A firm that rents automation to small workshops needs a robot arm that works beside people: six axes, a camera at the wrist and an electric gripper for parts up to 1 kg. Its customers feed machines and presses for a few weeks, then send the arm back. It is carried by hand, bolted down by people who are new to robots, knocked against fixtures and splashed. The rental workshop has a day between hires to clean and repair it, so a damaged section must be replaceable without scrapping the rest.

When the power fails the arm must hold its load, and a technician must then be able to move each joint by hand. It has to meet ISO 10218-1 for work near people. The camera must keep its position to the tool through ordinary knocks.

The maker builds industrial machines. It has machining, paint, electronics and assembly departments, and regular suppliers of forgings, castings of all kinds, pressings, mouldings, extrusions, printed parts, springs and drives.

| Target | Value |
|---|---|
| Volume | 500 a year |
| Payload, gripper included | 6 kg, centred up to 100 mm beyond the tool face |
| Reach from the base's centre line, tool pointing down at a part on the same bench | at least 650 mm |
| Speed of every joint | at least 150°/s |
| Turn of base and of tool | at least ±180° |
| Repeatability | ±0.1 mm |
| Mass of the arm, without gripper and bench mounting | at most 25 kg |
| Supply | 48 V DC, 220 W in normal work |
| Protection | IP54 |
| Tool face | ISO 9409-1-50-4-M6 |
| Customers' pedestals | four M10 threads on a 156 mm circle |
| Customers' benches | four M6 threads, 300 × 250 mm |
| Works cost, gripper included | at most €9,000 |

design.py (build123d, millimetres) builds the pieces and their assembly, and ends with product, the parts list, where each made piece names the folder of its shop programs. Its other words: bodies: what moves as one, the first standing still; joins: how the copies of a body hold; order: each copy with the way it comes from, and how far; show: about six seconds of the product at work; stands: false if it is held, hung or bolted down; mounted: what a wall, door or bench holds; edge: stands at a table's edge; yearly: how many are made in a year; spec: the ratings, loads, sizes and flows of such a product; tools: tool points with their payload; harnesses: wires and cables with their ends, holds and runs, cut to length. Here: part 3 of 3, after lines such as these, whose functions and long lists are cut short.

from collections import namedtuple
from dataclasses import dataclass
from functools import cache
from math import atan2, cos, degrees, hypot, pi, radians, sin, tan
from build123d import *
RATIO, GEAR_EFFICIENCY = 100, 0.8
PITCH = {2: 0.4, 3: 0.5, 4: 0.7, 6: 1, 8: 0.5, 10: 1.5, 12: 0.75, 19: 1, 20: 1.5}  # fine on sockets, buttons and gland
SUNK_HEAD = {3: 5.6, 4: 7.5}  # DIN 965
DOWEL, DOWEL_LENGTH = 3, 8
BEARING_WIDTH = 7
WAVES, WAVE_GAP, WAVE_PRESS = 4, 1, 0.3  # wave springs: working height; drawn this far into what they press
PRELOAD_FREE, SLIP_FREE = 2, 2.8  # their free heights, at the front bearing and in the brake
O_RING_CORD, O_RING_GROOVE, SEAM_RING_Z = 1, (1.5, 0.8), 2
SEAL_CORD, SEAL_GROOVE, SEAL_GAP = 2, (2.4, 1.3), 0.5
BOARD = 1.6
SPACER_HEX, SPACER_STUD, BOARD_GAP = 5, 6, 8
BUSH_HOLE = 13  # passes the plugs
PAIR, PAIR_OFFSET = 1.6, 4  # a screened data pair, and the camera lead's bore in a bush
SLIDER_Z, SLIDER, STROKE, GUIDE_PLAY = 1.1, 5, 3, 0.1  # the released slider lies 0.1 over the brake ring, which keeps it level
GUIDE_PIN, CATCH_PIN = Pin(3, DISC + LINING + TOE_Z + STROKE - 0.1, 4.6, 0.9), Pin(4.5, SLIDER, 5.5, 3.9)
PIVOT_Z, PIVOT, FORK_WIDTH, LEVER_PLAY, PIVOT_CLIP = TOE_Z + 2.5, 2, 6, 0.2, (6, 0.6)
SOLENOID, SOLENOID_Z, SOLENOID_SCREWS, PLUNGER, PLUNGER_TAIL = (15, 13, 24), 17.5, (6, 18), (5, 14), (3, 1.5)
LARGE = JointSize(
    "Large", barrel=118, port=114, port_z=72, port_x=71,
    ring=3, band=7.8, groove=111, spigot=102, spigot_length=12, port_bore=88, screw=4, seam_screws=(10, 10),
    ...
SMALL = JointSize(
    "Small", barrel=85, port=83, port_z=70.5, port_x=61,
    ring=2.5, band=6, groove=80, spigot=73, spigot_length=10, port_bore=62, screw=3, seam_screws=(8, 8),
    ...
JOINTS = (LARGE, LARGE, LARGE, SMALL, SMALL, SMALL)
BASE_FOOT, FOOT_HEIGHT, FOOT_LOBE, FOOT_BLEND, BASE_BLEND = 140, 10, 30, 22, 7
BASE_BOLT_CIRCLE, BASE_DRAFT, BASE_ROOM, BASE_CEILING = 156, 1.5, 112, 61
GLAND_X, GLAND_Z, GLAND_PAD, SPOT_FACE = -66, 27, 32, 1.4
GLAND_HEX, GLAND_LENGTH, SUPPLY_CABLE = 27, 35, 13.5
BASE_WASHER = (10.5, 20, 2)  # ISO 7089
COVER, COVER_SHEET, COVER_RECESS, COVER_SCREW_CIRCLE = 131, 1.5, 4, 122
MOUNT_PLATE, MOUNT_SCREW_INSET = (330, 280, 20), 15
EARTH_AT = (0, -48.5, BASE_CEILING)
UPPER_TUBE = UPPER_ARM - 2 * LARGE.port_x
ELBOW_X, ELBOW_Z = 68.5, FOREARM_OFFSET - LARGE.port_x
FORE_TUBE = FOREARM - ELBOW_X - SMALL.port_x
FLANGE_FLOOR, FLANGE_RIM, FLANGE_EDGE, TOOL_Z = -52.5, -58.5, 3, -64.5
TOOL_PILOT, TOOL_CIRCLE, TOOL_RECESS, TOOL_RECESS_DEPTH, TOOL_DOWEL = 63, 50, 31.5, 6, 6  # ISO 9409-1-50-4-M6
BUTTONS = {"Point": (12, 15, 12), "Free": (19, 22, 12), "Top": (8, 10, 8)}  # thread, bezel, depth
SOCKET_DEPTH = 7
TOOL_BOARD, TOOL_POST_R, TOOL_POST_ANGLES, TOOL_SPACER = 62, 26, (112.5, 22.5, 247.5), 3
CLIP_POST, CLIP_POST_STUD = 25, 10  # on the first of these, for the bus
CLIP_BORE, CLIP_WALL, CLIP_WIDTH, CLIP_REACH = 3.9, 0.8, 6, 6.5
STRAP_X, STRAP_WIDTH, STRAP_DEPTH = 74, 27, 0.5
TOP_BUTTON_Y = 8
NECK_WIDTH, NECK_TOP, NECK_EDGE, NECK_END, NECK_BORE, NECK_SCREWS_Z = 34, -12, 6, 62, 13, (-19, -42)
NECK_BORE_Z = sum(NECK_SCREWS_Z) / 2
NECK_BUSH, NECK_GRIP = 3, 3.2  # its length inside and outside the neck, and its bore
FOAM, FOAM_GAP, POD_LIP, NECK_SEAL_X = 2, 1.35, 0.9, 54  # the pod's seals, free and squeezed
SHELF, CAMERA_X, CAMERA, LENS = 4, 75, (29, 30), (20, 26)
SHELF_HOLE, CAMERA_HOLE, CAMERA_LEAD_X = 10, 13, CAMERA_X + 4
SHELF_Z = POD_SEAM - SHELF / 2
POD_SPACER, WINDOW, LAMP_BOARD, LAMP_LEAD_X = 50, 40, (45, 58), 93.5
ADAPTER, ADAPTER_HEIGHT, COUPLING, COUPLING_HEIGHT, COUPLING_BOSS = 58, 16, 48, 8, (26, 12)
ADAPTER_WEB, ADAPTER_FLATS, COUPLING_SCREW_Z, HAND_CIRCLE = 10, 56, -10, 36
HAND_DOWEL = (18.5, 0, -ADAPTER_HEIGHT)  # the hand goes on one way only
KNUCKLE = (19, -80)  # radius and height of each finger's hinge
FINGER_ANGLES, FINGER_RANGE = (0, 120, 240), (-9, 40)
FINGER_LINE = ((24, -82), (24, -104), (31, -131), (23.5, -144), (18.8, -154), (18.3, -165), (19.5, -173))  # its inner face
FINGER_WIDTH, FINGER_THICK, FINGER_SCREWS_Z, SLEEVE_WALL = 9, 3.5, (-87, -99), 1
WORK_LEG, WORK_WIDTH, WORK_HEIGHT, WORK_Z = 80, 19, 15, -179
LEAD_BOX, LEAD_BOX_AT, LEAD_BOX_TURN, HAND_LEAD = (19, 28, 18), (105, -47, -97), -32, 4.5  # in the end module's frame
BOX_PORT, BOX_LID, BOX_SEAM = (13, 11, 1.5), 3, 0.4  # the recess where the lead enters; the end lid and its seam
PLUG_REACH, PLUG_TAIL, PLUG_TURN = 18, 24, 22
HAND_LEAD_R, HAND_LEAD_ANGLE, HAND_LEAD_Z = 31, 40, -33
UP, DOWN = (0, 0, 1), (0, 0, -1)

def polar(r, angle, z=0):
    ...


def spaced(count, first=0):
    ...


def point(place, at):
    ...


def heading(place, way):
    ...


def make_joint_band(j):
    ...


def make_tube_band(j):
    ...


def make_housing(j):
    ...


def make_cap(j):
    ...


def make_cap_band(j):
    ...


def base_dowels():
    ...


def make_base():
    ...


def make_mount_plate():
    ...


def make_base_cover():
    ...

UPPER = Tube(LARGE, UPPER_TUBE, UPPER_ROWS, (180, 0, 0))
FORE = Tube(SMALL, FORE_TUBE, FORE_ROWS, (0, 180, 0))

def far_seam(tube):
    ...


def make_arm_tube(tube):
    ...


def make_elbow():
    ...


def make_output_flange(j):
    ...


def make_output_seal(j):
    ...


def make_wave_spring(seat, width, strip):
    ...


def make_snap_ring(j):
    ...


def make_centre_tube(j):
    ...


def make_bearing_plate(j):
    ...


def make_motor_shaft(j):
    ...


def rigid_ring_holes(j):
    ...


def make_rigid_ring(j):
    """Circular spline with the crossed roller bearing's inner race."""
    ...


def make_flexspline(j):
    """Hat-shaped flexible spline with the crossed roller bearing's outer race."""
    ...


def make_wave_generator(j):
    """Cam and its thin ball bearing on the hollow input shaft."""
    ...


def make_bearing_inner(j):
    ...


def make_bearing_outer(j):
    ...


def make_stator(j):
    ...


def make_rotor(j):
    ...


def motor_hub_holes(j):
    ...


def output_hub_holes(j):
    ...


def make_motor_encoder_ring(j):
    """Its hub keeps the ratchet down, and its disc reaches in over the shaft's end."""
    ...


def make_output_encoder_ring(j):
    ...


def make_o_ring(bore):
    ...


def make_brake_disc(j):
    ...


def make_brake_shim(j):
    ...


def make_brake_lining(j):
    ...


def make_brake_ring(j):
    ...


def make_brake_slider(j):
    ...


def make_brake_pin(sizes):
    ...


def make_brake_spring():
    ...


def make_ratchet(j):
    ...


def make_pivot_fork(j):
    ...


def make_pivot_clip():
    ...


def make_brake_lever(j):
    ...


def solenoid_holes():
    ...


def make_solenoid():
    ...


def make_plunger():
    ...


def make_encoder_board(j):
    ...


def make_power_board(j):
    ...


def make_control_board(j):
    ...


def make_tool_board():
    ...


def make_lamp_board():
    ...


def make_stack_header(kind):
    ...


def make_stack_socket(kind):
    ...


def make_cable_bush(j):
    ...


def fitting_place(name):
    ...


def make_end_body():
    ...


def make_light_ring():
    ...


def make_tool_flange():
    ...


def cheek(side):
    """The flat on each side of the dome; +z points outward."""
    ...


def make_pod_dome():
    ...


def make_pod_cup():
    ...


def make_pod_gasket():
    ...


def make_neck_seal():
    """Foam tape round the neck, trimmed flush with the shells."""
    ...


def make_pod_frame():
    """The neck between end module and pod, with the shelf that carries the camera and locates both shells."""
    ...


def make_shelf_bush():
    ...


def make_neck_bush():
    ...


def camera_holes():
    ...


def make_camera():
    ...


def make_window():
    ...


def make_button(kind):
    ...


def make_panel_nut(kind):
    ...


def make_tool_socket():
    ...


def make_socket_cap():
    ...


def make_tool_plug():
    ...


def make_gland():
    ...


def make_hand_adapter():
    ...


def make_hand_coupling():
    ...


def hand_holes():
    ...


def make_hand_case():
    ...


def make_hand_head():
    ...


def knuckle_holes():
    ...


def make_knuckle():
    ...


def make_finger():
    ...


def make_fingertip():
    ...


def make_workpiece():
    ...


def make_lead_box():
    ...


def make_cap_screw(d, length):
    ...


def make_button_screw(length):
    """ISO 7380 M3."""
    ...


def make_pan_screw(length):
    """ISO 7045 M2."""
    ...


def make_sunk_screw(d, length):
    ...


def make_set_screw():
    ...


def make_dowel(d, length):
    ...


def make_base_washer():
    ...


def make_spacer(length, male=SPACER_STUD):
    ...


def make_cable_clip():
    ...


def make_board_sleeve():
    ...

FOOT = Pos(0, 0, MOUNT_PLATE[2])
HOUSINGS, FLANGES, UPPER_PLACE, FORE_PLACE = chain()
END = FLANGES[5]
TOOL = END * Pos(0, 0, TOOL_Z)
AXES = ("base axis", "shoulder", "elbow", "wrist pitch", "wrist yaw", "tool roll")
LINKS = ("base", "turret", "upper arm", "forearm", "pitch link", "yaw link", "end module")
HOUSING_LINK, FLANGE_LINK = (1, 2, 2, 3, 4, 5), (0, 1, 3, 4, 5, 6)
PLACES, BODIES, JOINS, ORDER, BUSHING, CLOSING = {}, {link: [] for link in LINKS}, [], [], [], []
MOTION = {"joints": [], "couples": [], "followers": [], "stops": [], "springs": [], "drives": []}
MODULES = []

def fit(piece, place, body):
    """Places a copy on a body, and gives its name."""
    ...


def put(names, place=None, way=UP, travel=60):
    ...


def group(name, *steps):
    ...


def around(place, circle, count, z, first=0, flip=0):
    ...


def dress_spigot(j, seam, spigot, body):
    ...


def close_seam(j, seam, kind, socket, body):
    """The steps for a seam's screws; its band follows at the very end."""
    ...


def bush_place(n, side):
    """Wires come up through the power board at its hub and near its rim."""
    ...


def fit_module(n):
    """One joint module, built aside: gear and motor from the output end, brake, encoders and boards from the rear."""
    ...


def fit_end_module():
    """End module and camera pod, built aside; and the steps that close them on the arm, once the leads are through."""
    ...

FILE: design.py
def fit_hand():
    link = LINKS[6]
    adapter, coupling, case, head = (fit(piece, TOOL, link) for piece in ("Hand adapter", "Hand coupling", "Hand case", "Hand head"))
    dowel = fit("Dowel 6x12", TOOL * Pos(polar(TOOL_CIRCLE / 2, 180, -7)), link)
    knuckles, finger_steps = [], []
    for k, angle in enumerate(FINGER_ANGLES, 1):
        place, name = TOOL * Rot(0, 0, angle), f"finger {k}"
        knuckle, finger, tip = (fit(piece, place, name) for piece in ("Knuckle", "Finger", "Fingertip"))
        screws = [fit("Screw M3x8", place * Pos(FINGER_LINE[0][0] + FINGER_THICK, 0, z) * Rot(0, 90, 0), name) for z in FINGER_SCREWS_Z]
        knuckles.append(knuckle)
        finger_steps += [put(finger, place, (1, 0, 0), 30), put(screws, place, (1, 0, 0), 20), put(tip, place, DOWN, 40)]
        JOINS.append([tip, finger, "glue"])
        MOTION["joints"].append({"name": name, "type": "hinge", "on": link, "moves": name, "at": point(place, (KNUCKLE[0], 0, KNUCKLE[1])),
                                 "axis": heading(place, (0, -1, 0)), "range": FINGER_RANGE})
        # One motor in the hand moves all three fingers together; each is listed with a third of its force
        MOTION["drives"].append({"joint": name, "by": [head, knuckle], "rated": 1.5, "peak": 2, "speed": 60})
    hand_screws = [fit("Small output screw", p, link) for p in around(TOOL, HAND_CIRCLE, 4, -ADAPTER_HEIGHT - 3.5, 45)]
    key = fit("Dowel 3x8", TOOL * Pos(HAND_DOWEL) * Pos(0, 0, -DOWEL_LENGTH / 2), link)
    hand = group("hand", put([case, head, *knuckles]), put(group("hand coupling", put(coupling), put(key, TOOL)), TOOL),
                 put(hand_screws, TOOL), *finger_steps)
    locks = [TOOL * Rot(0, 0, a) * Pos(ADAPTER_FLATS / 2, 0, COUPLING_SCREW_Z) * Rot(0, 90, 0) for a in (90, 270)]
    work = fit("Workpiece", TOOL * Pos(0, 0, WORK_Z), "workpiece")
    MOTION["joints"].append({"name": "workpiece", "type": "slide", "on": link, "moves": "workpiece", "at": point(TOOL, (0, 0, WORK_Z)),
                             "axis": heading(TOOL, DOWN), "range": [0, WORK_HEIGHT], "loose": True, "holds_by": ["Fingertip-1", work]})
    plug = fit("Tool plug", PLUG_PLACE, link)
    JOINS.extend([[dowel, adapter, "press"], [key, coupling, "press"],
                  [plug, "Digital socket-1", "press"]])  # its coupling screw holds the plug
    return [put(group("hand adapter", put(adapter), put(dowel, TOOL)), TOOL, DOWN, 30),
            put([fit("Screw M6x16", p, link) for p in around(TOOL, TOOL_CIRCLE, 4, -ADAPTER_WEB, 45, 180)], TOOL, DOWN, 30),
            put(hand, TOOL, DOWN, 20), *(put(fit("Screw M4x20", place, link), place, UP, 40) for place in locks),
            put(plug, PLUG_PLACE, UP, 20), put(fit("Lead box", BOX_PLACE, link), END, (1, -1, 0), 30), put(work, TOOL, DOWN, 18)]


def fit_arm():
    plate, base = fit("Mount plate", FOOT, "base"), fit("Base", FOOT, "base")
    dowels = [fit("Dowel 6x12", FOOT * Pos(at) * Pos(0, 0, -7), "base") for at in base_dowels()]
    JOINS.extend([dowel, plate, "press"] for dowel in dowels)
    for n in range(6):
        fit_module(n)
    modules, flanges = [m["group"] for m in MODULES], [m["flange"] for m in MODULES]
    seams = [close_seam(JOINTS[n], FLANGES[n], "joint", flanges[n], LINKS[FLANGE_LINK[n]]) for n in range(6)]
    upper = fit("Upper arm", UPPER_PLACE, "upper arm")
    elbow, fore = fit("Elbow", FLANGES[2], "forearm"), fit("Forearm", FORE_PLACE, "forearm")
    earth = FOOT * Pos(EARTH_AT) * Rot(180, 0, 0)
    cover_screws = [fit("Screw M3x6", p, "base") for p in around(FOOT, COVER_SCREW_CIRCLE, 4, COVER_RECESS - COVER_SHEET, 45, 180)]
    foot = group("foot", put(base), *dress_spigot(LARGE, FLANGES[0], base, "base"),
                 put(fit("Cable gland", GLAND_PLACE, "base"), GLAND_PLACE),
                 put(fit("Earth screw", earth, "base"), earth, UP, 80),
                 put(fit("Base cover", FOOT * Pos(0, 0, COVER_RECESS - COVER_SHEET), "base"), FOOT, DOWN), put(cover_screws, FOOT, DOWN))
    upper_arm = group("upper arm", put(modules[1]), put(upper, UPPER_PLACE), *close_seam(LARGE, UPPER_PLACE, "tube", upper, "upper arm"),
                      put(modules[2], UPPER_PLACE), *close_seam(LARGE, UPPER_PLACE * far_seam(UPPER), "tube", upper, "upper arm"))
    forearm = group("forearm", put(elbow), *dress_spigot(LARGE, FLANGES[2], elbow, "forearm"),
                    *dress_spigot(SMALL, FORE_PLACE, elbow, "forearm"),
                    put(fore, FORE_PLACE), *close_seam(SMALL, FORE_PLACE, "tube", fore, "forearm"),
                    put(modules[3], FORE_PLACE), *close_seam(SMALL, FORE_PLACE * far_seam(FORE), "tube", fore, "forearm"))
    washers, bolts = ([fit(piece, p, "base") for p in around(FOOT, BASE_BOLT_CIRCLE, 4, z, 45)]
                      for piece, z in (("Base washer", FOOT_HEIGHT), ("Base screw", FOOT_HEIGHT + BASE_WASHER[2])))
    end_module, end_closing = fit_end_module()
    ORDER.extend([
        put(plate), put(dowels, FOOT), put(foot, FOOT), put(washers, FOOT), put(bolts, FOOT), put(modules[0], FOOT), *seams[0],
        put(upper_arm, FLANGES[1]), *seams[1], put(forearm, FLANGES[2], DOWN), *seams[2],
        put(modules[4], FLANGES[3], DOWN), *seams[3], put(modules[5], FLANGES[4], DOWN), *seams[4],
        put(end_module, END, DOWN), *seams[5], *end_closing,
        *BUSHING, *CLOSING, *fit_hand()])


AXIS_SENSE = (UP, DOWN, DOWN, UP, UP, DOWN)  # in each housing's frame
GLAND_PLACE = FOOT * Pos(GLAND_X, 0, GLAND_Z) * Rot(0, -90, 0)
PLUG_PLACE = END * fitting_place("digital") * Rot(0, 0, PLUG_TURN)
BOX_PLACE = END * Pos(LEAD_BOX_AT) * Rot(0, 0, LEAD_BOX_TURN)
NECK_PLACE = END * Pos(NECK_END, 0, NECK_BORE_Z) * Rot(0, 90, 0)
CLIP_PLACE = END * Rot(0, 0, TOOL_POST_ANGLES[0]) * Pos(TOOL_POST_R, 0, FLANGE_FLOOR + TOOL_SPACER + BOARD + CLIP_POST)
fit_arm()


# ================================================================ wiring, inside
BUS_LINES = ("TXP", "TXN", "RXP", "RXN")
PAIR_CABLE = "3x0.05 screened robot cable"  # one twisted 100 ohm pair and the screen's drain wire
PAIR_COLOURS = ("orange", "white", "black")
CAMERA_LINES = ("CAM_P", "CAM_N", "CAM_SCREEN")
COLOURS = ("orange", "yellow", "green", "blue", "pink", "white", "violet", "grey")
SIGNAL_AMPS = 0.02
BUS_AMPS = (15, 15, 12, 7, 5, 3, 1)  # without end, in each of the seven sections
BUS_WIRES = ("AWG16",) * 4 + ("AWG18",) * 3  # the thinner ones lie behind joint 4's fuse
COIL_OHMS, COIL_AMPS = 230, 0.065
ENTRIES = ("HUB", "HUB", "RIM", "RIM", "RIM", "RIM")  # the bush at which the wires from the base enter each module
POD_PINS = (("POD_24V", "camera.1"), ("POD_24V", "lamps.1"), ("LAMP", "lamps.2"), ("GND", "camera.2"),
            ("TEST_A", "free.1"), ("TEST_B", "free.3"), ("GND", "vision.2"), ("FREE_A", "free.2"), ("FREE_B", "free.4"),
            ("GND", "grip.2"), ("VISION", "vision.1"), ("GRIP", "grip.1"))
TOOL_SOCKETS = {  # x, y, turn, nets
    "J1": (-17.5, 13, 0, ("GND", "IN_48V")),
    "J2": (-21, 3, 0, ("IN_TXP", "IN_TXN", "SCREEN", "IN_RXP", "IN_RXN", "SCREEN")),
    "J3": (21, -4.5, 90, tuple(net for net, _ in POD_PINS)),
    "J4": (-21, -5, -60, ("+24V", "DI0", "DI1", "DI2", "DO0", "DO1", "DO2", "GND")),
    "J5": (0, -23.5, 0, ("AUX_24V", "DI3", "DO3", "AI", "GND")),
    "J6": (10.5, -22, 0, ("POINT", "GND"))}

# Free lengths, and the points that the fitter leads a run through
TRUNKS = (250, 200, 310, 460, 163, 163, 245)
CAMERA_TRUNKS = (*TRUNKS[:6], 222)
TAILS = {  # from a bush to the power and data plugs
    LARGE: {("HUB", "IN"): (28, 34), ("RIM", "OUT"): (32, 33), ("RIM", "IN"): (32, 48), ("HUB", "OUT"): (28, 46)},
    SMALL: {("RIM", "IN"): (27, 21), ("HUB", "OUT"): (22, 23)}}
CAMERA_BOWS = {LARGE: 62, SMALL: 42}  # from bush to bush, over the control board
PORT_WAYS = {LARGE: ((50, 0, 108), (61, 0, 97), (69, 0, 82)), SMALL: ((36, 0, 85), (52, 0, 75))}
CAMERA_WAYS = {LARGE: ((50, 4, 108), (61, 4, 97), (69, 4, 82)), SMALL: ((30, 4, 90), (42, 9, 77))}
MOTOR_LEADS, BRAKE_LEADS = {LARGE: 52, SMALL: 50}, 15
CABLE_END, CABLE_RUN = (-245, 0, -50), (193, (-218, 0, -19), (-189, 0, 3), (-159, 0, 17), (-130, 0, 25))
GLAND_GRIP, JACKET_END = 12, -20
BASE_WAY, EARTH_RUN = ((-12, 0, 36), (0, 0, 62)), (80, (-15, -10, 36))
ELBOW_WAY = ((10, 0, -35), (ELBOW_X, 0, ELBOW_Z))
TOOL_LOOP = ((0, 0, -4), (-8, -8, -13), (0, -22, -13), (18, -16, -13), (24, 2, -14), (14, 20, -18))  # opens and closes as joint 6 turns
CAMERA_LOOP = ((0, 0, -4), (-8, 10, -14), (-20, 2, -18), (-12, -9, -23), (8, -6, -27))
TOOL_TAILS, CAMERA_TAIL = (20, 35), 34
FITTING_RUNS = {"digital": (70, (-6, -4, -22), (0, -10, -26)), "analogue": (80, (-8, -2, -22), (-4, 8, -26)),
                "button": (70, (8, -12, -22), (16, -20, -28))}
POD_RUNS = {
    "board": (95, (28, 0, -34), (20, 12, -32), (12, 4, -28)),
    "camera": (32, (74, -2, -35)),
    "lamps": (91, (84, 0, -35), (LAMP_LEAD_X, 0, -50), (LAMP_LEAD_X, 0, -80)),
    "free": (85, (84, 10, -38), (96, 0, -36), (84, -8, -33)),
    "vision": (85, (86, 10, -34), (90, 22, -26), (78, 20, -22)),
    "grip": (80, (86, -6, -30), (92, -18, -24), (80, -17, -20))}
HAND_RUNS = {
    "Tool lead": (146, (-23, -48, -61), (-5, -54, -69), (23, -61, -77), (53, -65, -84), (79, -63, -91)),
    "Hand lead": (155, (107, -5, -92), (104, 21, -93), (87, 39, -94), (60, 41, -96), (40, 33, -97))}


def bus_nets(port):
    return [f"{port}_TXP", f"{port}_TXN", "SCREEN", f"{port}_RXP", f"{port}_RXN", "SCREEN"]


def port_side(n, port):
    return "HUB" if (ENTRIES[n] == "HUB") == (port == "IN") else "RIM"


def control_sockets(j):
    """On the control board: each socket's mouth, and the point that it faces. A large joint's data sockets serve either bush."""
    notch, centre, grow = (j.bush_x, 0), (0, 0), j.board_r - SMALL.board_r
    return {"J1": ((j.bush_x - 19 - grow / 4, -19 - grow / 4), notch),
            "J2": ((-20.5 - grow / 2, -2), (0, -2)),
            "J3": ((16.5, 22), (16.5, 0)) if j is LARGE else ((j.bush_x - 10, 13.5), notch),
            "J4": ((29.5, 22), (29.5, 0)) if j is LARGE else ((-12.5, -14), centre),
            "J5": ((-5, j.solenoid_y - 12), (0, j.solenoid_y - 12))}


def motor_socket(j):
    return (-13.5, j.lead_y + 11), (0, j.lead_y)


def spot(place, at, **ways):
    return {"at": point(place, at), **{key: heading(place, way) for key, way in ways.items()}}


def led(place, run):
    return [point(place, item) if isinstance(item, tuple) else item for item in run]


def on_board(board, ref, **more):
    return {"board": board, "ref": ref, **more}


def own_leads(unit, place, at, out, row=(1, 0, 0), **more):
    return {"on": unit, "by": "lead", "pitch": 0.9, **spot(place, at, out=out, row=row), **more}


def pair_cable(start, end, nets, pins=(1, 2, 3), far_pins=(1, 2, 3)):
    cores = [[net, str(a), str(b), colour, SIGNAL_AMPS] for net, a, b, colour in zip(nets, pins, far_pins, PAIR_COLOURS)]
    return {"kind": PAIR_CABLE, "d": PAIR, "from": start, "to": end, "cores": cores}


def bush_hold(n, port, offset=0):
    side = port_side(n, port)
    bush = MODULES[n]["bushes"][side == "RIM"]
    return {"by": bush, "after": bush, **spot(bush_place(n, side), (offset, 0, BOARD / 2), along=UP)}


def bus_end(key, n, port, **more):
    """Where a section meets a module: plugs, bush and the runs between them."""
    side = port_side(n, port)
    refs = {"power": "J2" if side == "HUB" else "J1", "data": "J3" if port == "IN" else "J4"}
    ends = {f"{key}_{kind}": on_board(MODULES[n]["control"], ref, keyed=f"labelled {port}", **more) for kind, ref in refs.items()}
    return ends, {key: bush_hold(n, port)}, [[key, length, end] for end, length in zip(ends, TAILS[JOINTS[n]][side, port])]


def way_out(n, port, offset=0):
    """From a bush down the centre tube, or over the deck to the side port."""
    j = JOINTS[n]
    if port_side(n, port) == "HUB":
        return led(HOUSINGS[n], ((offset, 0, j.deck), (offset, 0, j.gear_z)))
    return led(HOUSINGS[n], (CAMERA_WAYS if offset else PORT_WAYS)[j])


def trunk_way(n, offset=0):
    """From the module before, or from the base, to module n."""
    between = {0: led(FOOT, BASE_WAY), 2: [point(UPPER_PLACE, (0, 0, UPPER_TUBE / 2))],
               3: [*led(FLANGES[2], ELBOW_WAY), point(FORE_PLACE, (0, 0, FORE_TUBE / 2))]}
    return [*(way_out(n - 1, "OUT", offset) if n else ()), *between.get(n, ()), *way_out(n, "IN", offset)[::-1]]


def bus_lines(k):
    """Two fine-stranded wires and two screened pairs, which lie loose. Each sending pair meets the next board's receiving pair."""
    wires = [[f"{net}>{far}" if far else net, f"a_power.{pin}", f"b_power.{pin}", f"{BUS_WIRES[k]} PTFE flex {colour}", BUS_AMPS[k]]
             for pin, net, far, colour in ((1, "GND", "", "black"), (2, "+48V", "IN_48V" * (k >= JOINTS.index(SMALL)), "red"))]
    cables = [pair_cable("a_data", "b_data", (f"OUT_{a}P>IN_{b}P", f"OUT_{a}N>IN_{b}N", "SCREEN"), *pins)
              for a, b, *pins in (("TX", "RX", (1, 2, 3), (4, 5, 6)), ("RX", "TX", (4, 5, 6), (1, 2, 3)))]
    return {"wires": wires, "cables": cables}


def arm_section(n, after):
    ends, holds, runs = bus_end("a", n - 1, "OUT")
    far_ends, far_holds, far_runs = bus_end("b", n, "IN")
    trunk = ["a", TRUNKS[n], *trunk_way(n), "b"]
    if HOUSING_LINK[n - 1] == HOUSING_LINK[n]:  # no joint twists it
        trunk = {"via": trunk, "cover": "ties"}
    return {"name": f"Bus to {AXES[n]}", "after": after, "ends": ends | far_ends, "holds": holds | far_holds,
            "runs": [trunk, *runs, *far_runs], **bus_lines(n)}


def tool_section():
    """Plugged and clipped on the tool flange first, and drawn up through joint 6 as the flange goes on."""
    ends, holds, runs = bus_end("a", 5, "OUT", after="@tool flange")
    plugs = {"b_power": on_board("Tool board-1", "J1"), "b_data": on_board("Tool board-1", "J2")}
    holds["b"] = {"by": "Cable clip-1", **spot(CLIP_PLACE, (-CLIP_REACH, 0, CLIP_BORE / 2 + CLIP_WALL), along=(0, 1, 0))}
    runs += [["a", TRUNKS[6], *way_out(5, "OUT"), *led(END, TOOL_LOOP), "b"]]
    runs += [["b", length, plug] for plug, length in zip(plugs, TOOL_TAILS)]
    return {"name": "Bus to tool", "after": "Cable clip-1", "ends": ends | plugs, "holds": holds, "runs": runs, **bus_lines(6)}


def camera_socket(pins, y, **more):
    return {"on": "Camera-1", "by": f"JST GH {pins}", **spot(END, (CAMERA_LEAD_X, y, SHELF_Z), out=UP, row=(0, 1, 0)), **more}


def neck_hold(offset=0):
    return {"by": "Neck bush-1", "after": "Neck bush-1", **spot(NECK_PLACE, (-offset, 0, NECK_BUSH / 2), along=UP)}


def camera_line():
    """The camera's pair runs uncut from the robot cable to the pod, through the second bore of each bush."""
    holds, run = {}, ["jacket"]
    for n, j in enumerate(JOINTS):
        bores = {f"{port.lower()}_{n + 1}": bush_hold(n, port, PAIR_OFFSET) for port in ("IN", "OUT")}
        (entry, way_on), crown = bores, point(HOUSINGS[n], (j.bush_x / 2, 0, j.board_z(2) + BOARD_GAP))
        holds |= bores
        run += [CAMERA_TRUNKS[n], *trunk_way(n, PAIR_OFFSET), entry, CAMERA_BOWS[j], crown, way_on]
    holds["neck"] = neck_hold(PAIR_OFFSET)
    run += [CAMERA_TRUNKS[6], *way_out(5, "OUT", PAIR_OFFSET), *led(END, CAMERA_LOOP), "neck", CAMERA_TAIL, "camera"]
    return {"camera": camera_socket(3, 2.6, after="@end module")}, holds, [run]


def supply_harness():
    """The robot cable from the control box; inside the base its cores go on up through joint 1."""
    ends, holds, runs = bus_end("b", 0, "IN", after=MODULES[0]["group"])
    camera_ends, camera_holds, camera_runs = camera_line()
    ends |= {"box": {"by": "open", **spot(FOOT, CABLE_END, out=(0.6, 0, 0.8))},
             "jacket": {"by": "strip", **spot(GLAND_PLACE, (0, 0, JACKET_END), along=DOWN)},
             "earth": {"on": "Earth screw-1", "by": "ring M4", **spot(FOOT, EARTH_AT, out=(0, 1, 0), row=DOWN)}}
    holds |= {"gland": {"by": "Cable gland-1", **spot(GLAND_PLACE, (0, 0, GLAND_GRIP), along=DOWN)}}
    runs += [["box", *led(FOOT, CABLE_RUN), "gland", GLAND_GRIP - JACKET_END, "jacket"], ["jacket", TRUNKS[0], *trunk_way(0), "b"],
             ["jacket", *led(FOOT, EARTH_RUN), "earth"]]
    lines = [("GND", "b_power.1", "black", BUS_AMPS[0]), ("+48V", "b_power.2", "red", BUS_AMPS[0]), ("PE", "earth.1", "green-yellow", 0)]
    wires, cores = [], []
    for pin, (net, end, colour, amps) in enumerate(lines, 1):
        wires.append([net, f"jacket.{pin}", end, f"{BUS_WIRES[0]} PTFE flex {colour}", amps])
        cores.append([net, str(pin), str(pin), f"{BUS_WIRES[0]} {colour}", amps])
    pairs = [pair_cable("jacket", "b_data", bus_nets("IN")[:3], (4, 5, 6)),
             pair_cable("jacket", "b_data", bus_nets("IN")[3:], (7, 8, 9), (4, 5, 6)),
             pair_cable("jacket", "camera", CAMERA_LINES, (10, 11, 12))]
    cores += [[net, pin, pin, *rest] for pair in pairs for net, pin, _, *rest in pair["cores"]]
    # A hybrid cable of three power cores and three screened pairs
    cable = {"kind": "12x0.05 screened PTFE robot cable", "d": SUPPLY_CABLE, "from": "box", "to": "jacket", "cores": cores}
    return {"name": "Robot cable", "after": "Earth screw-1", "ends": ends | camera_ends, "holds": holds | camera_holds,
            "runs": runs + camera_runs, "wires": wires, "cables": [cable, *pairs]}


def motor_harness(n):
    """The plug is soldered on once the leads are through the bulkhead."""
    j, home, module = JOINTS[n], HOUSINGS[n], MODULES[n]
    root, size = home * Pos(0, j.lead_y, j.stator_top), "AWG16" if j is LARGE else "AWG20"
    pins = {phase: point(root, polar(1.2, angle)) for phase, angle in zip("UVW", spaced(3))}
    return {"name": f"Motor leads, {AXES[n]}", "after": f"@{AXES[n]} power board",
            "ends": {"stator": own_leads(module["stator"], root, (0, 0, 0), UP, pins=pins),
                     "board": on_board(module["power"], "J1", fitted_in_place=True)},
            "runs": [["stator", *led(home, (MOTOR_LEADS[j], (0, j.lead_y, j.deck + 3), (2, j.lead_y - 1, j.board_z(0)))), "board"]],
            "wires": [[phase, f"stator.{phase}", f"board.{pin}", f"{size} PTFE {colour}", j.amps[0]]
                      for pin, phase, colour in ((1, "U", "red"), (2, "V", "white"), (3, "W", "black"))]}


def brake_harness(n):
    j, module = JOINTS[n], MODULES[n]
    coil = own_leads(module["solenoid"], HOUSINGS[n], (5, j.solenoid_y - 4, j.deck + SOLENOID_Z + SOLENOID[2]), UP)
    return {"name": f"Brake leads, {AXES[n]}", "after": f"@{AXES[n]} control board",
            "ends": {"coil": coil, "board": on_board(module["control"], "J5")},
            "runs": [["coil", BRAKE_LEADS, "board"]],
            "wires": [[net, f"coil.{pin}", f"board.{pin}", "AWG28 PTFE blue", COIL_AMPS] for pin, net in ((1, "COIL_48V"), (2, "BRAKE"))]}


def fitting_harness(name, unit, ref, depth, amps):
    """The leads reach out of the end body, where they get their housing and are plugged while the tool flange is held off."""
    nets, place = TOOL_SOCKETS[ref][3], END * fitting_place(name)
    pins = {str(pin): point(place, polar(2, angle, -depth)) for pin, angle in enumerate(spaced(len(nets)), 1)}
    return {"name": f"{unit} leads", "after": f"{unit}-1",
            "ends": {"unit": own_leads(f"{unit}-1", place, (0, 0, -depth), DOWN, pins=pins),
                     "board": on_board("Tool board-1", ref, fitted_in_place=True)},
            "runs": [["unit", *led(END, FITTING_RUNS[name]), "board"]],
            "wires": [[net, f"unit.{pin}", f"board.{pin}", f"AWG26 PTFE {colour}", amps if pin in (1, len(nets)) else SIGNAL_AMPS]
                      for pin, (net, colour) in enumerate(zip(nets, COLOURS), 1)]}


def pod_harness():
    """The camera's supply, the lamps and the pod's three buttons, through the neck and out of the end body to be plugged."""
    ends = {"board": on_board("Tool board-1", "J3", fitted_in_place=True), "lamps": on_board("Lamp board-1", "J1"),
            "camera": camera_socket(2, -2.9), "free": own_leads("Free button-1", END * cheek(-1), (0, 0, -BUTTONS["Free"][2]), DOWN)}
    for k, name, side in ((1, "vision", 1), (2, "grip", -1)):
        ends[name] = own_leads(f"Top button-{k}", END, (STRAP_X, side * TOP_BUTTON_Y, -STRAP_DEPTH - BUTTONS["Top"][2]), DOWN)
    return {"name": "Pod", "after": "Lamp board-1", "ends": ends, "holds": {"neck": neck_hold()},
            "runs": [["neck", *led(END, run), end] for end, run in POD_RUNS.items()],
            "wires": [[net, f"board.{k + 1}", pin, f"AWG28 PTFE {COLOURS[k - 4]}", 0.1 if k < 4 else SIGNAL_AMPS]
                      for k, (net, pin) in enumerate(POD_PINS)]}

def hand_harnesses():
    """From the tool socket to the converter, and from there round the pod to the hand."""
    plug = {"on": "Digital socket-1", "drawn": "Tool plug-1", "by": "M8 8", **spot(PLUG_PLACE, (PLUG_TAIL, 0, PLUG_REACH), out=(1, 0, 0))}
    box_in = {"on": "Lead box-1", "by": "mould", **spot(BOX_PLACE, (-2, BOX_PORT[2] - LEAD_BOX[1] / 2, 1), out=(-0.7, -0.7, 0.2))}
    box_out = {"on": "Lead box-1", "by": "mould", **spot(BOX_PLACE, (-6.5, LEAD_BOX[1] / 2, 5), out=(-0.5, 0.85, 0))}
    hand = {"on": "Hand case-1", "by": "mould", **spot(TOOL * Rot(0, 0, HAND_LEAD_ANGLE), (HAND_LEAD_R, 0, HAND_LEAD_Z), out=(1, 0, 0))}
    return [{"name": name, "after": "Lead box-1", "ends": {"a": a, "b": b}, "runs": [["a", *led(END, HAND_RUNS[name]), "b"]],
             "cables": [{"kind": "8x0.14 cable", "d": HAND_LEAD, "from": "a", "to": "b", "amps": 0.6}]}
            for name, a, b in (("Tool lead", plug, box_in), ("Hand lead", box_out, hand))]


# Rails
#   48 V, 15 A lasting and 27 A for seconds, shared out by the controller: from the control box by the robot cable, then from board
#     to board. The 16 A breaker and the shunt for braking energy are in the box; each small joint has a 10 A fuse, the tool board 2 A.
#   The stop button halts all axes under power, and the box's contactors cut the rail a second later (stop category 1).
#     If the mains fail, the braking motors feed the rail, processors and solenoids, until they stand nearly still.
#   12 V, 5 V and 3.3 V, 1 A at most: made on each joint's power and control boards, for gate drivers, encoders and processors.
#   24 V, 1.5 A: made on the tool board; fused at 2 A for the digital socket and the hand, 1 A for the other socket, 0.5 A for the pod.
# Loads
#   Motors, 13 A large and 4 A small (20 and 6.7 A at peak): three half bridges on the joint's power board, by the motor leads.
#   Brakes, 0.21 A to pull in and 0.065 A to hold: a 0.5 A fuse and two switches in series on the control board. They catch without power.
#   Encoders, two a joint: sensors on the encoder board, read by the control board through the stack's connectors.
#   Buttons, sockets, lamps, camera supply: the tool board, by their leads and the pod's harness.
# Data
#   All seven nodes are one EtherCAT line, each entered at its IN port. The camera has a pair of its own to the box.
HARNESSES = [
    supply_harness(),
    *(arm_section(n, after) for n, after in enumerate(
        ("@upper arm", MODULES[2]["group"], "@forearm", MODULES[4]["group"], MODULES[5]["group"]), 1)),
    tool_section(),
    *map(motor_harness, range(6)),
    *map(brake_harness, range(6)),
    fitting_harness("digital", "Digital socket", "J4", SOCKET_DEPTH, amps=1.5),
    fitting_harness("analogue", "Analogue socket", "J5", SOCKET_DEPTH, amps=0.5),
    fitting_harness("button", "Point button", "J6", BUTTONS["Point"][2], amps=SIGNAL_AMPS),
    pod_harness(),
    *hand_harnesses()]


# ================================================================ pieces
DARK, LIGHT, CAP_BLACK, RUBBER = "#77756f paint", "#b4bdc1 paint", "#33363b plastic", "black rubber"
ALLOY, CAST_ALLOY = "aluminium 6061-T6", "aluminium A356"


def made(name, material, finish, **more):
    return {name: {"folder": name.lower().replace(" ", "_"), "material": material, "finish": finish, **more}}


def bought(name, what, material=None, finish=None, grams=None, **more):
    facts = {"bought": what, "material": material, "finish": finish, "grams": grams, **more}
    return {name: {key: value for key, value in facts.items() if value is not None}}


def thread(male, d, start, end):
    return {"male": male, "d": d, "pitch": PITCH[d], "from": start, "to": end}


def tapped(holes, kind="tap"):
    return [thread(False, h.d, h.at, tuple(Vector(h.at) + Vector(h.way) * h.depth)) for h in holes if h.kind == kind]


def stud(d, length, start=0):
    return [thread(True, d, (0, 0, -start), (0, 0, -length))]


def joint_pieces(j):
    s, m = j.name, j.screw
    # High-torque gears bear 140 N m lasting and 204 at peak in size 25, 51 and 70 in size 17; the drives' currents set the ratings.
    gear = (f"strain wave reducer, high-torque hat type, size {round((j.cup - 1) / 2.54)}, {RATIO}:1, "
            "hollow input shaft, crossed roller bearing, sealed")
    motor = f"frameless brushless motor {j.stator[0]} mm, 48 V {j.motor_watts} W, {j.torque_constant} N m/A, {j.amps[0]} A at standstill"
    ring = (f"absolute magnetic encoder ring {j.encoder.outside} mm on a hub, nonius tracks of {j.encoder.pairs} and "
            f"{j.encoder.pairs - 1} pole pairs, {j.encoder.pole} mm poles, {j.encoder.bits} bits")
    number, bore, outside = j.bearing
    bearing = f"BEARING {number}" if j is SMALL else f"ball bearing {number}-2RS, {bore} x {outside} x {BEARING_WIDTH}"
    return {
        **made(f"{s} housing", CAST_ALLOY, DARK),
        **made(f"{s} cap", "PC-ABS", CAP_BLACK),
        **made(f"{s} cap band", "rubber NBR", "#2b2d31 rubber"),  # 40 Shore A
        **made(f"{s} joint band", "rubber NBR", RUBBER),
        **made(f"{s} tube band", "rubber NBR", RUBBER),
        **made(f"{s} output flange", "aluminium 7075-T6", "aluminium"),
        **made(f"{s} centre tube", ALLOY, "aluminium"),
        **made(f"{s} bearing plate", ALLOY, "aluminium"),
        **made(f"{s} motor shaft", "alloy steel 42CrMo4", "blackened steel"),
        **made(f"{s} brake shim", "stainless spring steel 301", "stainless steel"),
        **made(f"{s} brake disc", "alloy steel 42CrMo4", "blackened steel"),
        **made(f"{s} brake lining", "cork", "cork"),  # rubber-bonded cork friction sheet
        **made(f"{s} brake ring", "stainless spring steel 301", "stainless steel"),
        **made(f"{s} pivot fork", "stainless steel 304", "stainless steel"),
        **made(f"{s} brake slider", "aluminium 7075-T6", "aluminium"),
        **made(f"{s} brake lever", "stainless steel 304", "stainless steel"),
        **made(f"{s} ratchet", "steel C45", "blackened steel"),
        **made(f"{s} encoder board", "FR4", "green plastic"),
        **made(f"{s} power board", "FR4", "#15233c plastic"),
        **made(f"{s} control board", "FR4", "#15233c plastic"),
        **bought(f"{s} rigid ring", gear, "steel", "steel", j.grams[0], threads=tapped(rigid_ring_holes(j), "flat")),
        **bought(f"{s} flexspline", gear, "steel", "steel", j.grams[1]),
        **bought(f"{s} wave generator", gear, "steel", "steel", j.grams[2]),
        **bought(f"{s} stator", motor, "steel", "copper", j.grams[3]),
        **bought(f"{s} rotor", motor, "steel", "blackened steel", j.grams[4]),
        **bought(f"{s} bearing inner", bearing, "steel", "steel"),
        **bought(f"{s} bearing outer", bearing, "steel", "steel"),
        **bought(f"{s} motor encoder ring", f"{ring}, bore {j.shaft[0]}", "steel", "blackened steel", threads=tapped(motor_hub_holes(j))),
        **bought(f"{s} output encoder ring", f"{ring}, bore {j.tube[0]}", "steel", "blackened steel", threads=tapped(output_hub_holes(j))),
        **bought(f"{s} flange O-ring", f"ORING {j.o_rings[0]}x{O_RING_CORD}"),
        **bought(f"{s} seam O-ring", f"ORING {j.seam_ring}x{O_RING_CORD}"),
        **bought(f"{s} plate O-ring", f"ORING {j.o_rings[1]}x{O_RING_CORD}"),
        **bought(f"{s} output seal", f"rotary quad ring {j.seal_bore:.0f} x {SEAL_CORD}, NBR 70", "rubber NBR", RUBBER),
        **bought(f"{s} cable bush", f"split strain relief grommet for a {BUSH_HOLE} mm hole, bores {j.grip} and {PAIR}", "rubber", RUBBER, 1),
        **bought(f"{s} pivot pin", f"ground pin {PIVOT} m6 x {j.pivot_length}", "stainless steel", "stainless steel"),
        **wave_spring_piece(f"{s} wave washer", outside, j.preload_strip, PRELOAD_FREE),
        **wave_spring_piece(f"{s} slip spring", 2 * j.disc_r, j.slip_strip, SLIP_FREE),
        **bought(f"{s} snap ring", f"retaining snap ring SB {outside}, for a bore", "spring steel", "blackened steel", flexible=True),
        **bought(f"{s} cap post", f"hexagon standoff M3 x {j.post_length}, male and female", "steel", "zinc steel",
                 threads=spacer_threads(j.post_length)),
        **bought(f"{s} gear screw", f"ISO4762 M{m}x{j.gear[3]}"),  # class 12.9, as the output screws
        **bought(f"{s} output screw", f"ISO4762 M{m}x{j.spline[3]}"),
        **bought(f"{s} seam screw", f"countersunk screw DIN 965 M{m}x{j.seam_screws[1]}, class 8.8", "steel", "zinc steel",
                 threads=stud(m, j.seam_screws[1], (SUNK_HEAD[m] - m) / 2)),
    }


def wave_spring_piece(name, seat, strip, free):
    what = f"wave spring washer for a {seat} mm bore, {WAVES} waves, strip {strip[0]} x {strip[1]}, free height {free}"
    return bought(name, what, "spring steel", "steel", flexible=True)


def spacer_threads(length, male=SPACER_STUD):
    return stud(3, male) + [thread(False, 3, (0, 0, length), (0, 0, length - SPACER_STUD))]


def spacer_piece(length, male=SPACER_STUD):
    what = f"hexagon standoff M3 x {length}, male and female"
    return bought(f"Spacer {length}", what, "brass", "nickel", threads=spacer_threads(length, male))


# The 230 ohm coil gets 48 V for 0.2 s and starts with 4 N, or 2.3 N at 100 C. A regulated 65 mA then holds 5 N, warm or cold.
PUSH_SOLENOID = f"push solenoid 48 V, 1 W holding, {STROKE} mm stroke, 4 N at its start and 5 N held, with a tail for release by hand"
HAND = "three-finger electric gripper with its servo actuator, 24 V 15 W"
PIECES = {
    **joint_pieces(LARGE), **joint_pieces(SMALL),
    **made("Mount plate", ALLOY, "aluminium"),
    **made("Base", CAST_ALLOY, "#a5b0b3 paint"),
    **made("Base cover", "aluminium 5052-H32", "aluminium"),
    **made("Upper arm", CAST_ALLOY, DARK),
    **made("Elbow", CAST_ALLOY, LIGHT),
    **made("Forearm", CAST_ALLOY, DARK),
    **made("Guide pin", "bolt steel 23MnB4", "blackened steel"),
    **made("Catch pin", "bolt steel 23MnB4", "blackened steel"),
    **made("Brake spring", "spring steel", "steel"),
    **made("End body", ALLOY, LIGHT),
    **made("Light ring", "PC", "#8fe8b8 plastic"),
    **made("Tool flange", "aluminium 7075-T6", LIGHT),
    **made("Tool board", "FR4", "green plastic"),
    **made("Pod frame", ALLOY, LIGHT),
    **made("Pod dome", "PC-ABS", "#b4bdc1 plastic"),
    **made("Pod cup", "PC-ABS", "#b4bdc1 plastic"),
    **made("Lamp board", "FR4", "white plastic"),
    **made("Hand adapter", ALLOY, "aluminium"),
    **made("Hand coupling", ALLOY, "aluminium"),
    **made("Finger", "aluminium 7075-T6", "black paint"),
    **bought("Workpiece", "angle piece that the hand carries", "PA12", "#3a3b3c plastic", prop=True),
    **bought("Solenoid", PUSH_SOLENOID, "steel", "zinc steel", 13, threads=tapped(solenoid_holes(), "flat")),
    **bought("Solenoid plunger", PUSH_SOLENOID, "steel", "steel"),
    **bought("Heavy stack header", "board-to-board pin header 2 x 16, 2 mm, 3 A a pin", "PA6", "black plastic", 2),
    **bought("Heavy stack socket", "board-to-board receptacle 2 x 16, 2 mm, 3 A a pin", "PA6", "black plastic", 2),
    **bought("Power stack header", "board-to-board pin header 2 x 12, 2 mm, 3 A a pin", "PA6", "black plastic", 1.5),
    **bought("Power stack socket", "board-to-board receptacle 2 x 12, 2 mm, 3 A a pin", "PA6", "black plastic", 1.5),
    **bought("Signal stack header", "board-to-board pin header 2 x 5, 1.27 mm", "PA6", "black plastic", 0.3),
    **bought("Signal stack socket", "board-to-board receptacle 2 x 5, 1.27 mm", "PA6", "black plastic", 0.3),
    **bought("Camera", "colour camera module, 5 megapixels, autofocus from 100 mm, Ethernet 1000BASE-T1, 24 V 2 W", "aluminium",
             "black paint", 60, threads=tapped(camera_holes(), "flat")),
    **bought("Shelf bush", f"cable bush for a {SHELF_HOLE} mm hole", "rubber", RUBBER),
    **bought("Neck bush", f"split strain relief grommet for a {NECK_BORE} mm hole, bores {NECK_GRIP} and {PAIR}", "rubber", RUBBER),
    **bought("Cable clip", "nylon P-clip for a 4 mm cable, M3", "PA6", "white plastic"),
    **bought("Pod gasket", f"self-adhesive EPDM foam seal strip 1.5 x {FOAM}", "foam", "#b4bdc1 rubber"),
    **bought("Neck seal", f"self-adhesive EPDM foam seal tape 8 x {FOAM}", "foam", "#b4bdc1 rubber"),
    **bought("Window", f"glass window {WINDOW} x 1", "glass", "clear", 3),
    **bought("Point button", "sealed push button M12, 24 V", "stainless steel", "stainless steel", 7, threads=stud(*BUTTONS["Point"][::2])),
    **bought("Free button", "three-position enabling push button M19, two channels, 24 V", "PA6", "black plastic", 8,
             threads=stud(*BUTTONS["Free"][::2])),
    **bought("Top button", "sealed push button M8, 24 V", "stainless steel", "stainless steel", 3, threads=stud(*BUTTONS["Top"][::2])),
    **bought("Free button nut", "panel nut M19 x 1", "brass", "nickel", threads=[thread(False, 19, (0, 0, 0), (0, 0, -2))]),
    **bought("Top button nut", "panel nut M8 x 0.5", "brass", "nickel", threads=[thread(False, 8, (0, 0, 0), (0, 0, -2))]),
    **bought("Digital socket", "M8 panel socket, 8 pins, 30 V 1.5 A, with leads", "brass", "nickel", 3, threads=stud(8, SOCKET_DEPTH)),
    **bought("Analogue socket", "M8 panel socket, 5 pins, 30 V 1.5 A, with leads", "brass", "nickel", 3, threads=stud(8, SOCKET_DEPTH)),
    **bought("Socket cap", "M8 dust cap", "PA6", "black plastic", 0.5),
    **bought("Tool plug", "M8 angled plug, 8 pins, moulded on the gripper's lead", "PA6", "#5fcf86 plastic", 8),
    # The converter hangs on its two leads.
    **bought("Lead box", "inline signal converter of the gripper's lead, 24 V", "ABS", "black plastic", 14),
    **bought("Cable gland", "cable gland M20 x 1.5, IP68", "PA6", "black plastic", 14, threads=stud(20, 12)),
    **bought("Hand case", HAND, "ABS", "white plastic", 390, threads=tapped(hand_holes(), "flat")),
    **bought("Hand head", HAND, "aluminium", "#17264f paint", 190),
    **bought("Knuckle", HAND, "aluminium", "black paint", 8, threads=tapped(knuckle_holes(), "flat")),
    **bought("Fingertip", "gripper fingertip sleeve", "rubber", "#5d6a75 rubber", 1),
    **spacer_piece(BOARD_GAP), **spacer_piece(SMALL.low_spacer), **spacer_piece(LARGE.low_spacer),
    **spacer_piece(CLIP_POST, CLIP_POST_STUD), **spacer_piece(POD_SPACER, SHELF),
    **bought("Pivot clip", f"push-on retaining clip for a {PIVOT} mm shaft", "spring steel", "blackened steel"),
    **bought("Set screw", "ISO4026 M2x3"),
    **bought("Board sleeve", f"spacer sleeve 6 x 3.2 x {TOOL_SPACER}", "brass", "nickel"),
    **bought("Dowel 3x8", "ISO2338 3x8"), **bought("Dowel 6x12", "ISO2338 6x12"),
    **bought("Screw M2x3", "ISO7045 M2x3"), **bought("Screw M2x6", "ISO7045 M2x6"),
    **bought("Screw M3x6", "ISO7380 M3x6"), **bought("Screw M3x8", "ISO7380 M3x8"), **bought("Screw M3x10", "ISO7380 M3x10"),
    **bought("Sealing screw", "button head sealing screw M3x6, O-ring under the head", "stainless steel", "stainless steel",
             threads=stud(3, 6)),
    **bought("Screw M4x20", "ISO4762 M4x20"), **bought("Base washer", "ISO7089 M10", finish="stainless steel"),
    **bought("Screw M3x16", "ISO4762 M3x16"), **bought("Screw M4x25", "ISO4762 M4x25"), **bought("Screw M6x16", "ISO4762 M6x16"),
    **bought("Earth screw", "ISO4762 M4x6"), **bought("Base screw", "ISO4762 M10x25", finish="stainless steel"),
}


def copies(piece, shape):
    return [place * shape for place in PLACES[piece]]


if __name__ == "__main__":
    assembly = Compound(children=[
        *copies("Mount plate", make_mount_plate()),  # Mount plate
        *copies("Base", make_base()),  # Base
        *copies("Base cover", make_base_cover()),  # Base cover
        *copies("Cable gland", make_gland()),  # Cable gland
        *copies("Upper arm", make_arm_tube(UPPER)),  # Upper arm
        *copies("Elbow", make_elbow()),  # Elbow
        *copies("Forearm", make_arm_tube(FORE)),  # Forearm
        *copies("Large housing", make_housing(LARGE)),  # Large housing
        *copies("Large cap", make_cap(LARGE)),  # Large cap
        *copies("Large cap band", make_cap_band(LARGE)),  # Large cap band
        *copies("Large joint band", make_joint_band(LARGE)),  # Large joint band
        *copies("Large tube band", make_tube_band(LARGE)),  # Large tube band
        *copies("Large output flange", make_output_flange(LARGE)),  # Large output flange
        *copies("Large output seal", make_output_seal(LARGE)),  # Large output seal
        *copies("Large centre tube", make_centre_tube(LARGE)),  # Large centre tube
        *copies("Large bearing plate", make_bearing_plate(LARGE)),  # Large bearing plate
        *copies("Large motor shaft", make_motor_shaft(LARGE)),  # Large motor shaft
        *copies("Large rigid ring", make_rigid_ring(LARGE)),  # Large rigid ring
        *copies("Large flexspline", make_flexspline(LARGE)),  # Large flexspline
        *copies("Large wave generator", make_wave_generator(LARGE)),  # Large wave generator
        *copies("Large stator", make_stator(LARGE)),  # Large stator
        *copies("Large rotor", make_rotor(LARGE)),  # Large rotor
        *copies("Large bearing inner", make_bearing_inner(LARGE)),  # Large bearing inner
        *copies("Large bearing outer", make_bearing_outer(LARGE)),  # Large bearing outer
        *copies("Large wave washer", make_wave_spring(LARGE.bearing[2], *LARGE.preload_strip)),  # Large wave washer
        *copies("Large slip spring", make_wave_spring(2 * LARGE.disc_r + 0.4, *LARGE.slip_strip)),  # Large slip spring
        *copies("Large snap ring", make_snap_ring(LARGE)),  # Large snap ring
        *copies("Large cap post", make_spacer(LARGE.post_length)),  # Large cap post
        *copies("Large brake shim", make_brake_shim(LARGE)),  # Large brake shim
        *copies("Large brake disc", make_brake_disc(LARGE)),  # Large brake disc
        *copies("Large brake lining", make_brake_lining(LARGE)),  # Large brake lining
        *copies("Large brake ring", make_brake_ring(LARGE)),  # Large brake ring
        *copies("Large pivot fork", make_pivot_fork(LARGE)),  # Large pivot fork
        *copies("Large brake slider", make_brake_slider(LARGE)),  # Large brake slider
        *copies("Large brake lever", make_brake_lever(LARGE)),  # Large brake lever
        *copies("Large ratchet", make_ratchet(LARGE)),  # Large ratchet
        *copies("Large motor encoder ring", make_motor_encoder_ring(LARGE)),  # Large motor encoder ring
        *copies("Large output encoder ring", make_output_encoder_ring(LARGE)),  # Large output encoder ring
        *copies("Large encoder board", make_encoder_board(LARGE)),  # Large encoder board
        *copies("Large power board", make_power_board(LARGE)),  # Large power board
        *copies("Large control board", make_control_board(LARGE)),  # Large control board
        *copies("Large cable bush", make_cable_bush(LARGE)),  # Large cable bush
        *copies("Large seam O-ring", make_o_ring(LARGE.seam_ring)),  # Large seam O-ring
        *copies("Large flange O-ring", make_o_ring(LARGE.o_rings[0])),  # Large flange O-ring
        *copies("Large plate O-ring", make_o_ring(LARGE.o_rings[1])),  # Large plate O-ring
        *copies("Large pivot pin", make_dowel(PIVOT, LARGE.pivot_length)),  # Large pivot pin
        *copies("Large gear screw", make_cap_screw(LARGE.screw, LARGE.gear[3])),  # Large gear screw
        *copies("Large output screw", make_cap_screw(LARGE.screw, LARGE.spline[3])),  # Large output screw
        *copies("Large seam screw", make_sunk_screw(LARGE.screw, LARGE.seam_screws[1])),  # Large seam screw
        *copies("Small housing", make_housing(SMALL)),  # Small housing
        *copies("Small cap", make_cap(SMALL)),  # Small cap
        *copies("Small cap band", make_cap_band(SMALL)),  # Small cap band
        *copies("Small joint band", make_joint_band(SMALL)),  # Small joint band
        *copies("Small tube band", make_tube_band(SMALL)),  # Small tube band
        *copies("Small output flange", make_output_flange(SMALL)),  # Small output flange
        *copies("Small output seal", make_output_seal(SMALL)),  # Small output seal
        *copies("Small centre tube", make_centre_tube(SMALL)),  # Small centre tube
        *copies("Small bearing plate", make_bearing_plate(SMALL)),  # Small bearing plate
        *copies("Small motor shaft", make_motor_shaft(SMALL)),  # Small motor shaft
        *copies("Small rigid ring", make_rigid_ring(SMALL)),  # Small rigid ring
        *copies("Small flexspline", make_flexspline(SMALL)),  # Small flexspline
        *copies("Small wave generator", make_wave_generator(SMALL)),  # Small wave generator
        *copies("Small stator", make_stator(SMALL)),  # Small stator
        *copies("Small rotor", make_rotor(SMALL)),  # Small rotor
        *copies("Small bearing inner", make_bearing_inner(SMALL)),  # Small bearing inner
        *copies("Small bearing outer", make_bearing_outer(SMALL)),  # Small bearing outer
        *copies("Small wave washer", make_wave_spring(SMALL.bearing[2], *SMALL.preload_strip)),  # Small wave washer
        *copies("Small slip spring", make_wave_spring(2 * SMALL.disc_r + 0.4, *SMALL.slip_strip)),  # Small slip spring
        *copies("Small snap ring", make_snap_ring(SMALL)),  # Small snap ring
        *copies("Small cap post", make_spacer(SMALL.post_length)),  # Small cap post
        *copies("Small brake shim", make_brake_shim(SMALL)),  # Small brake shim
        *copies("Small brake disc", make_brake_disc(SMALL)),  # Small brake disc
        *copies("Small brake lining", make_brake_lining(SMALL)),  # Small brake lining
        *copies("Small brake ring", make_brake_ring(SMALL)),  # Small brake ring
        *copies("Small pivot fork", make_pivot_fork(SMALL)),  # Small pivot fork
        *copies("Small brake slider", make_brake_slider(SMALL)),  # Small brake slider
        *copies("Small brake lever", make_brake_lever(SMALL)),  # Small brake lever
        *copies("Small ratchet", make_ratchet(SMALL)),  # Small ratchet
        *copies("Small motor encoder ring", make_motor_encoder_ring(SMALL)),  # Small motor encoder ring
        *copies("Small output encoder ring", make_output_encoder_ring(SMALL)),  # Small output encoder ring
        *copies("Small encoder board", make_encoder_board(SMALL)),  # Small encoder board
        *copies("Small power board", make_power_board(SMALL)),  # Small power board
        *copies("Small control board", make_control_board(SMALL)),  # Small control board
        *copies("Small cable bush", make_cable_bush(SMALL)),  # Small cable bush
        *copies("Small seam O-ring", make_o_ring(SMALL.seam_ring)),  # Small seam O-ring
        *copies("Small flange O-ring", make_o_ring(SMALL.o_rings[0])),  # Small flange O-ring
        *copies("Small plate O-ring", make_o_ring(SMALL.o_rings[1])),  # Small plate O-ring
        *copies("Small pivot pin", make_dowel(PIVOT, SMALL.pivot_length)),  # Small pivot pin
        *copies("Small gear screw", make_cap_screw(SMALL.screw, SMALL.gear[3])),  # Small gear screw
        *copies("Small output screw", make_cap_screw(SMALL.screw, SMALL.spline[3])),  # Small output screw
        *copies("Small seam screw", make_sunk_screw(SMALL.screw, SMALL.seam_screws[1])),  # Small seam screw
        *copies("Base washer", make_base_washer()),  # Base washer
        *copies("Brake spring", make_brake_spring()),  # Brake spring
        *copies("Solenoid", make_solenoid()),  # Solenoid
        *copies("End body", make_end_body()),  # End body
        *copies("Light ring", make_light_ring()),  # Light ring
        *copies("Tool flange", make_tool_flange()),  # Tool flange
        *copies("Tool board", make_tool_board()),  # Tool board
        *copies("Board sleeve", make_board_sleeve()),  # Board sleeve
        *copies("Pod frame", make_pod_frame()),  # Pod frame
        *copies("Shelf bush", make_shelf_bush()),  # Shelf bush
        *copies("Neck bush", make_neck_bush()),  # Neck bush
        *copies("Cable clip", make_cable_clip()),  # Cable clip
        *copies("Pod dome", make_pod_dome()),  # Pod dome
        *copies("Pod cup", make_pod_cup()),  # Pod cup
        *copies("Pod gasket", make_pod_gasket()),  # Pod gasket
        *copies("Neck seal", make_neck_seal()),  # Neck seal
        *copies("Camera", make_camera()),  # Camera
        *copies("Lamp board", make_lamp_board()),  # Lamp board
        *copies("Window", make_window()),  # Window
        *copies("Socket cap", make_socket_cap()),  # Socket cap
        *copies("Tool plug", make_tool_plug()),  # Tool plug
        *copies("Lead box", make_lead_box()),  # Lead box
        *copies("Hand adapter", make_hand_adapter()),  # Hand adapter
        *copies("Hand coupling", make_hand_coupling()),  # Hand coupling
        *copies("Hand case", make_hand_case()),  # Hand case
        *copies("Hand head", make_hand_head()),  # Hand head
        *copies("Knuckle", make_knuckle()),  # Knuckle
        *copies("Finger", make_finger()),  # Finger
        *copies("Fingertip", make_fingertip()),  # Fingertip
        *copies("Workpiece", make_workpiece()),  # Workpiece
        *copies("Solenoid plunger", make_plunger()),  # Solenoid plunger
        *copies("Heavy stack header", make_stack_header("Heavy")),  # Heavy stack header
        *copies("Heavy stack socket", make_stack_socket("Heavy")),  # Heavy stack socket
        *copies("Power stack header", make_stack_header("Power")),  # Power stack header
        *copies("Power stack socket", make_stack_socket("Power")),  # Power stack socket
        *copies("Signal stack header", make_stack_header("Signal")),  # Signal stack header
        *copies("Signal stack socket", make_stack_socket("Signal")),  # Signal stack socket
        *copies("Point button", make_button("Point")),  # Point button
        *copies("Free button", make_button("Free")),  # Free button
        *copies("Top button", make_button("Top")),  # Top button
        *copies("Free button nut", make_panel_nut("Free")),  # Free button nut
        *copies("Top button nut", make_panel_nut("Top")),  # Top button nut
        *copies("Digital socket", make_tool_socket()),  # Digital socket
        *copies("Analogue socket", make_tool_socket()),  # Analogue socket
        *copies("Spacer 8", make_spacer(BOARD_GAP)),  # Spacer 8
        *copies("Spacer 20", make_spacer(SMALL.low_spacer)),  # Spacer 20
        *copies("Spacer 22", make_spacer(LARGE.low_spacer)),  # Spacer 22
        *copies("Spacer 25", make_spacer(CLIP_POST, CLIP_POST_STUD)),  # Spacer 25
        *copies("Spacer 50", make_spacer(POD_SPACER, SHELF)),  # Spacer 50
        *copies("Dowel 3x8", make_dowel(DOWEL, DOWEL_LENGTH)),  # Dowel 3x8
        *copies("Guide pin", make_brake_pin(GUIDE_PIN)),  # Guide pin
        *copies("Catch pin", make_brake_pin(CATCH_PIN)),  # Catch pin
        *copies("Pivot clip", make_pivot_clip()),  # Pivot clip
        *copies("Set screw", make_set_screw()),  # Set screw
        *copies("Dowel 6x12", make_dowel(TOOL_DOWEL, 12)),  # Dowel 6x12
        *copies("Screw M2x3", make_pan_screw(3)),  # Screw M2x3
        *copies("Screw M2x6", make_pan_screw(6)),  # Screw M2x6
        *copies("Screw M3x6", make_button_screw(6)),  # Screw M3x6
        *copies("Screw M3x8", make_button_screw(8)),  # Screw M3x8
        *copies("Screw M3x10", make_button_screw(10)),  # Screw M3x10
        *copies("Sealing screw", make_button_screw(6)),  # Sealing screw
        *copies("Screw M4x20", make_cap_screw(4, 20)),  # Screw M4x20
        *copies("Screw M3x16", make_cap_screw(3, 16)),  # Screw M3x16
        *copies("Screw M4x25", make_cap_screw(4, 25)),  # Screw M4x25
        *copies("Screw M6x16", make_cap_screw(6, 16)),  # Screw M6x16
        *copies("Earth screw", make_cap_screw(4, 6)),  # Earth screw
        *copies("Base screw", make_cap_screw(10, 25)),  # Base screw
    ])

ARM_GRAMS = 22100
HAND_GRAMS, PLATE_GRAMS = 850, 4950  # estimated
product = {
    "name": "Six-axis collaborative robot arm with wrist camera",
    "yearly": 500,
    "pieces": PIECES,
    "bodies": BODIES,
    "joins": JOINS,
    **MOTION,
    "harnesses": HARNESSES,
    "order": ORDER,
    "tools": [{"on": "Tool flange-1", "at": point(TOOL, (0, 0, 0)), "payload_kg": 6}],
    "stands": False,
    "mounted": ["Mount plate-1"],
    "edge": [-1, 0, MOUNT_PLATE[0] / 2],
    "show": [
        {"move": {"shoulder": -18, "elbow": -8, "wrist pitch": 26}, "seconds": 1},
        {"move": {"base axis": -50, "wrist yaw": -70, "tool roll": 135}, "seconds": 1.3},
        {"move": {"base axis": -75, "wrist yaw": 0, "tool roll": -140}, "seconds": 1.5},
        {"move": {"shoulder": 10, "elbow": -16, "wrist pitch": 5}, "seconds": 0.9},
        {"move": {"base axis": -35, "shoulder": -18, "elbow": -8, "wrist pitch": 26, "tool roll": -60}, "seconds": 0.9},
        {"move": {axis: 0 for axis in AXES}, "seconds": 1}],
    "spec": {"grams": ARM_GRAMS + HAND_GRAMS + PLATE_GRAMS, "volts": 48, "watts": 220, "ip": 54,
             "mates": [["Tool flange-1", "PCD 50"], ["Base-1", "PCD 156"]]},
}
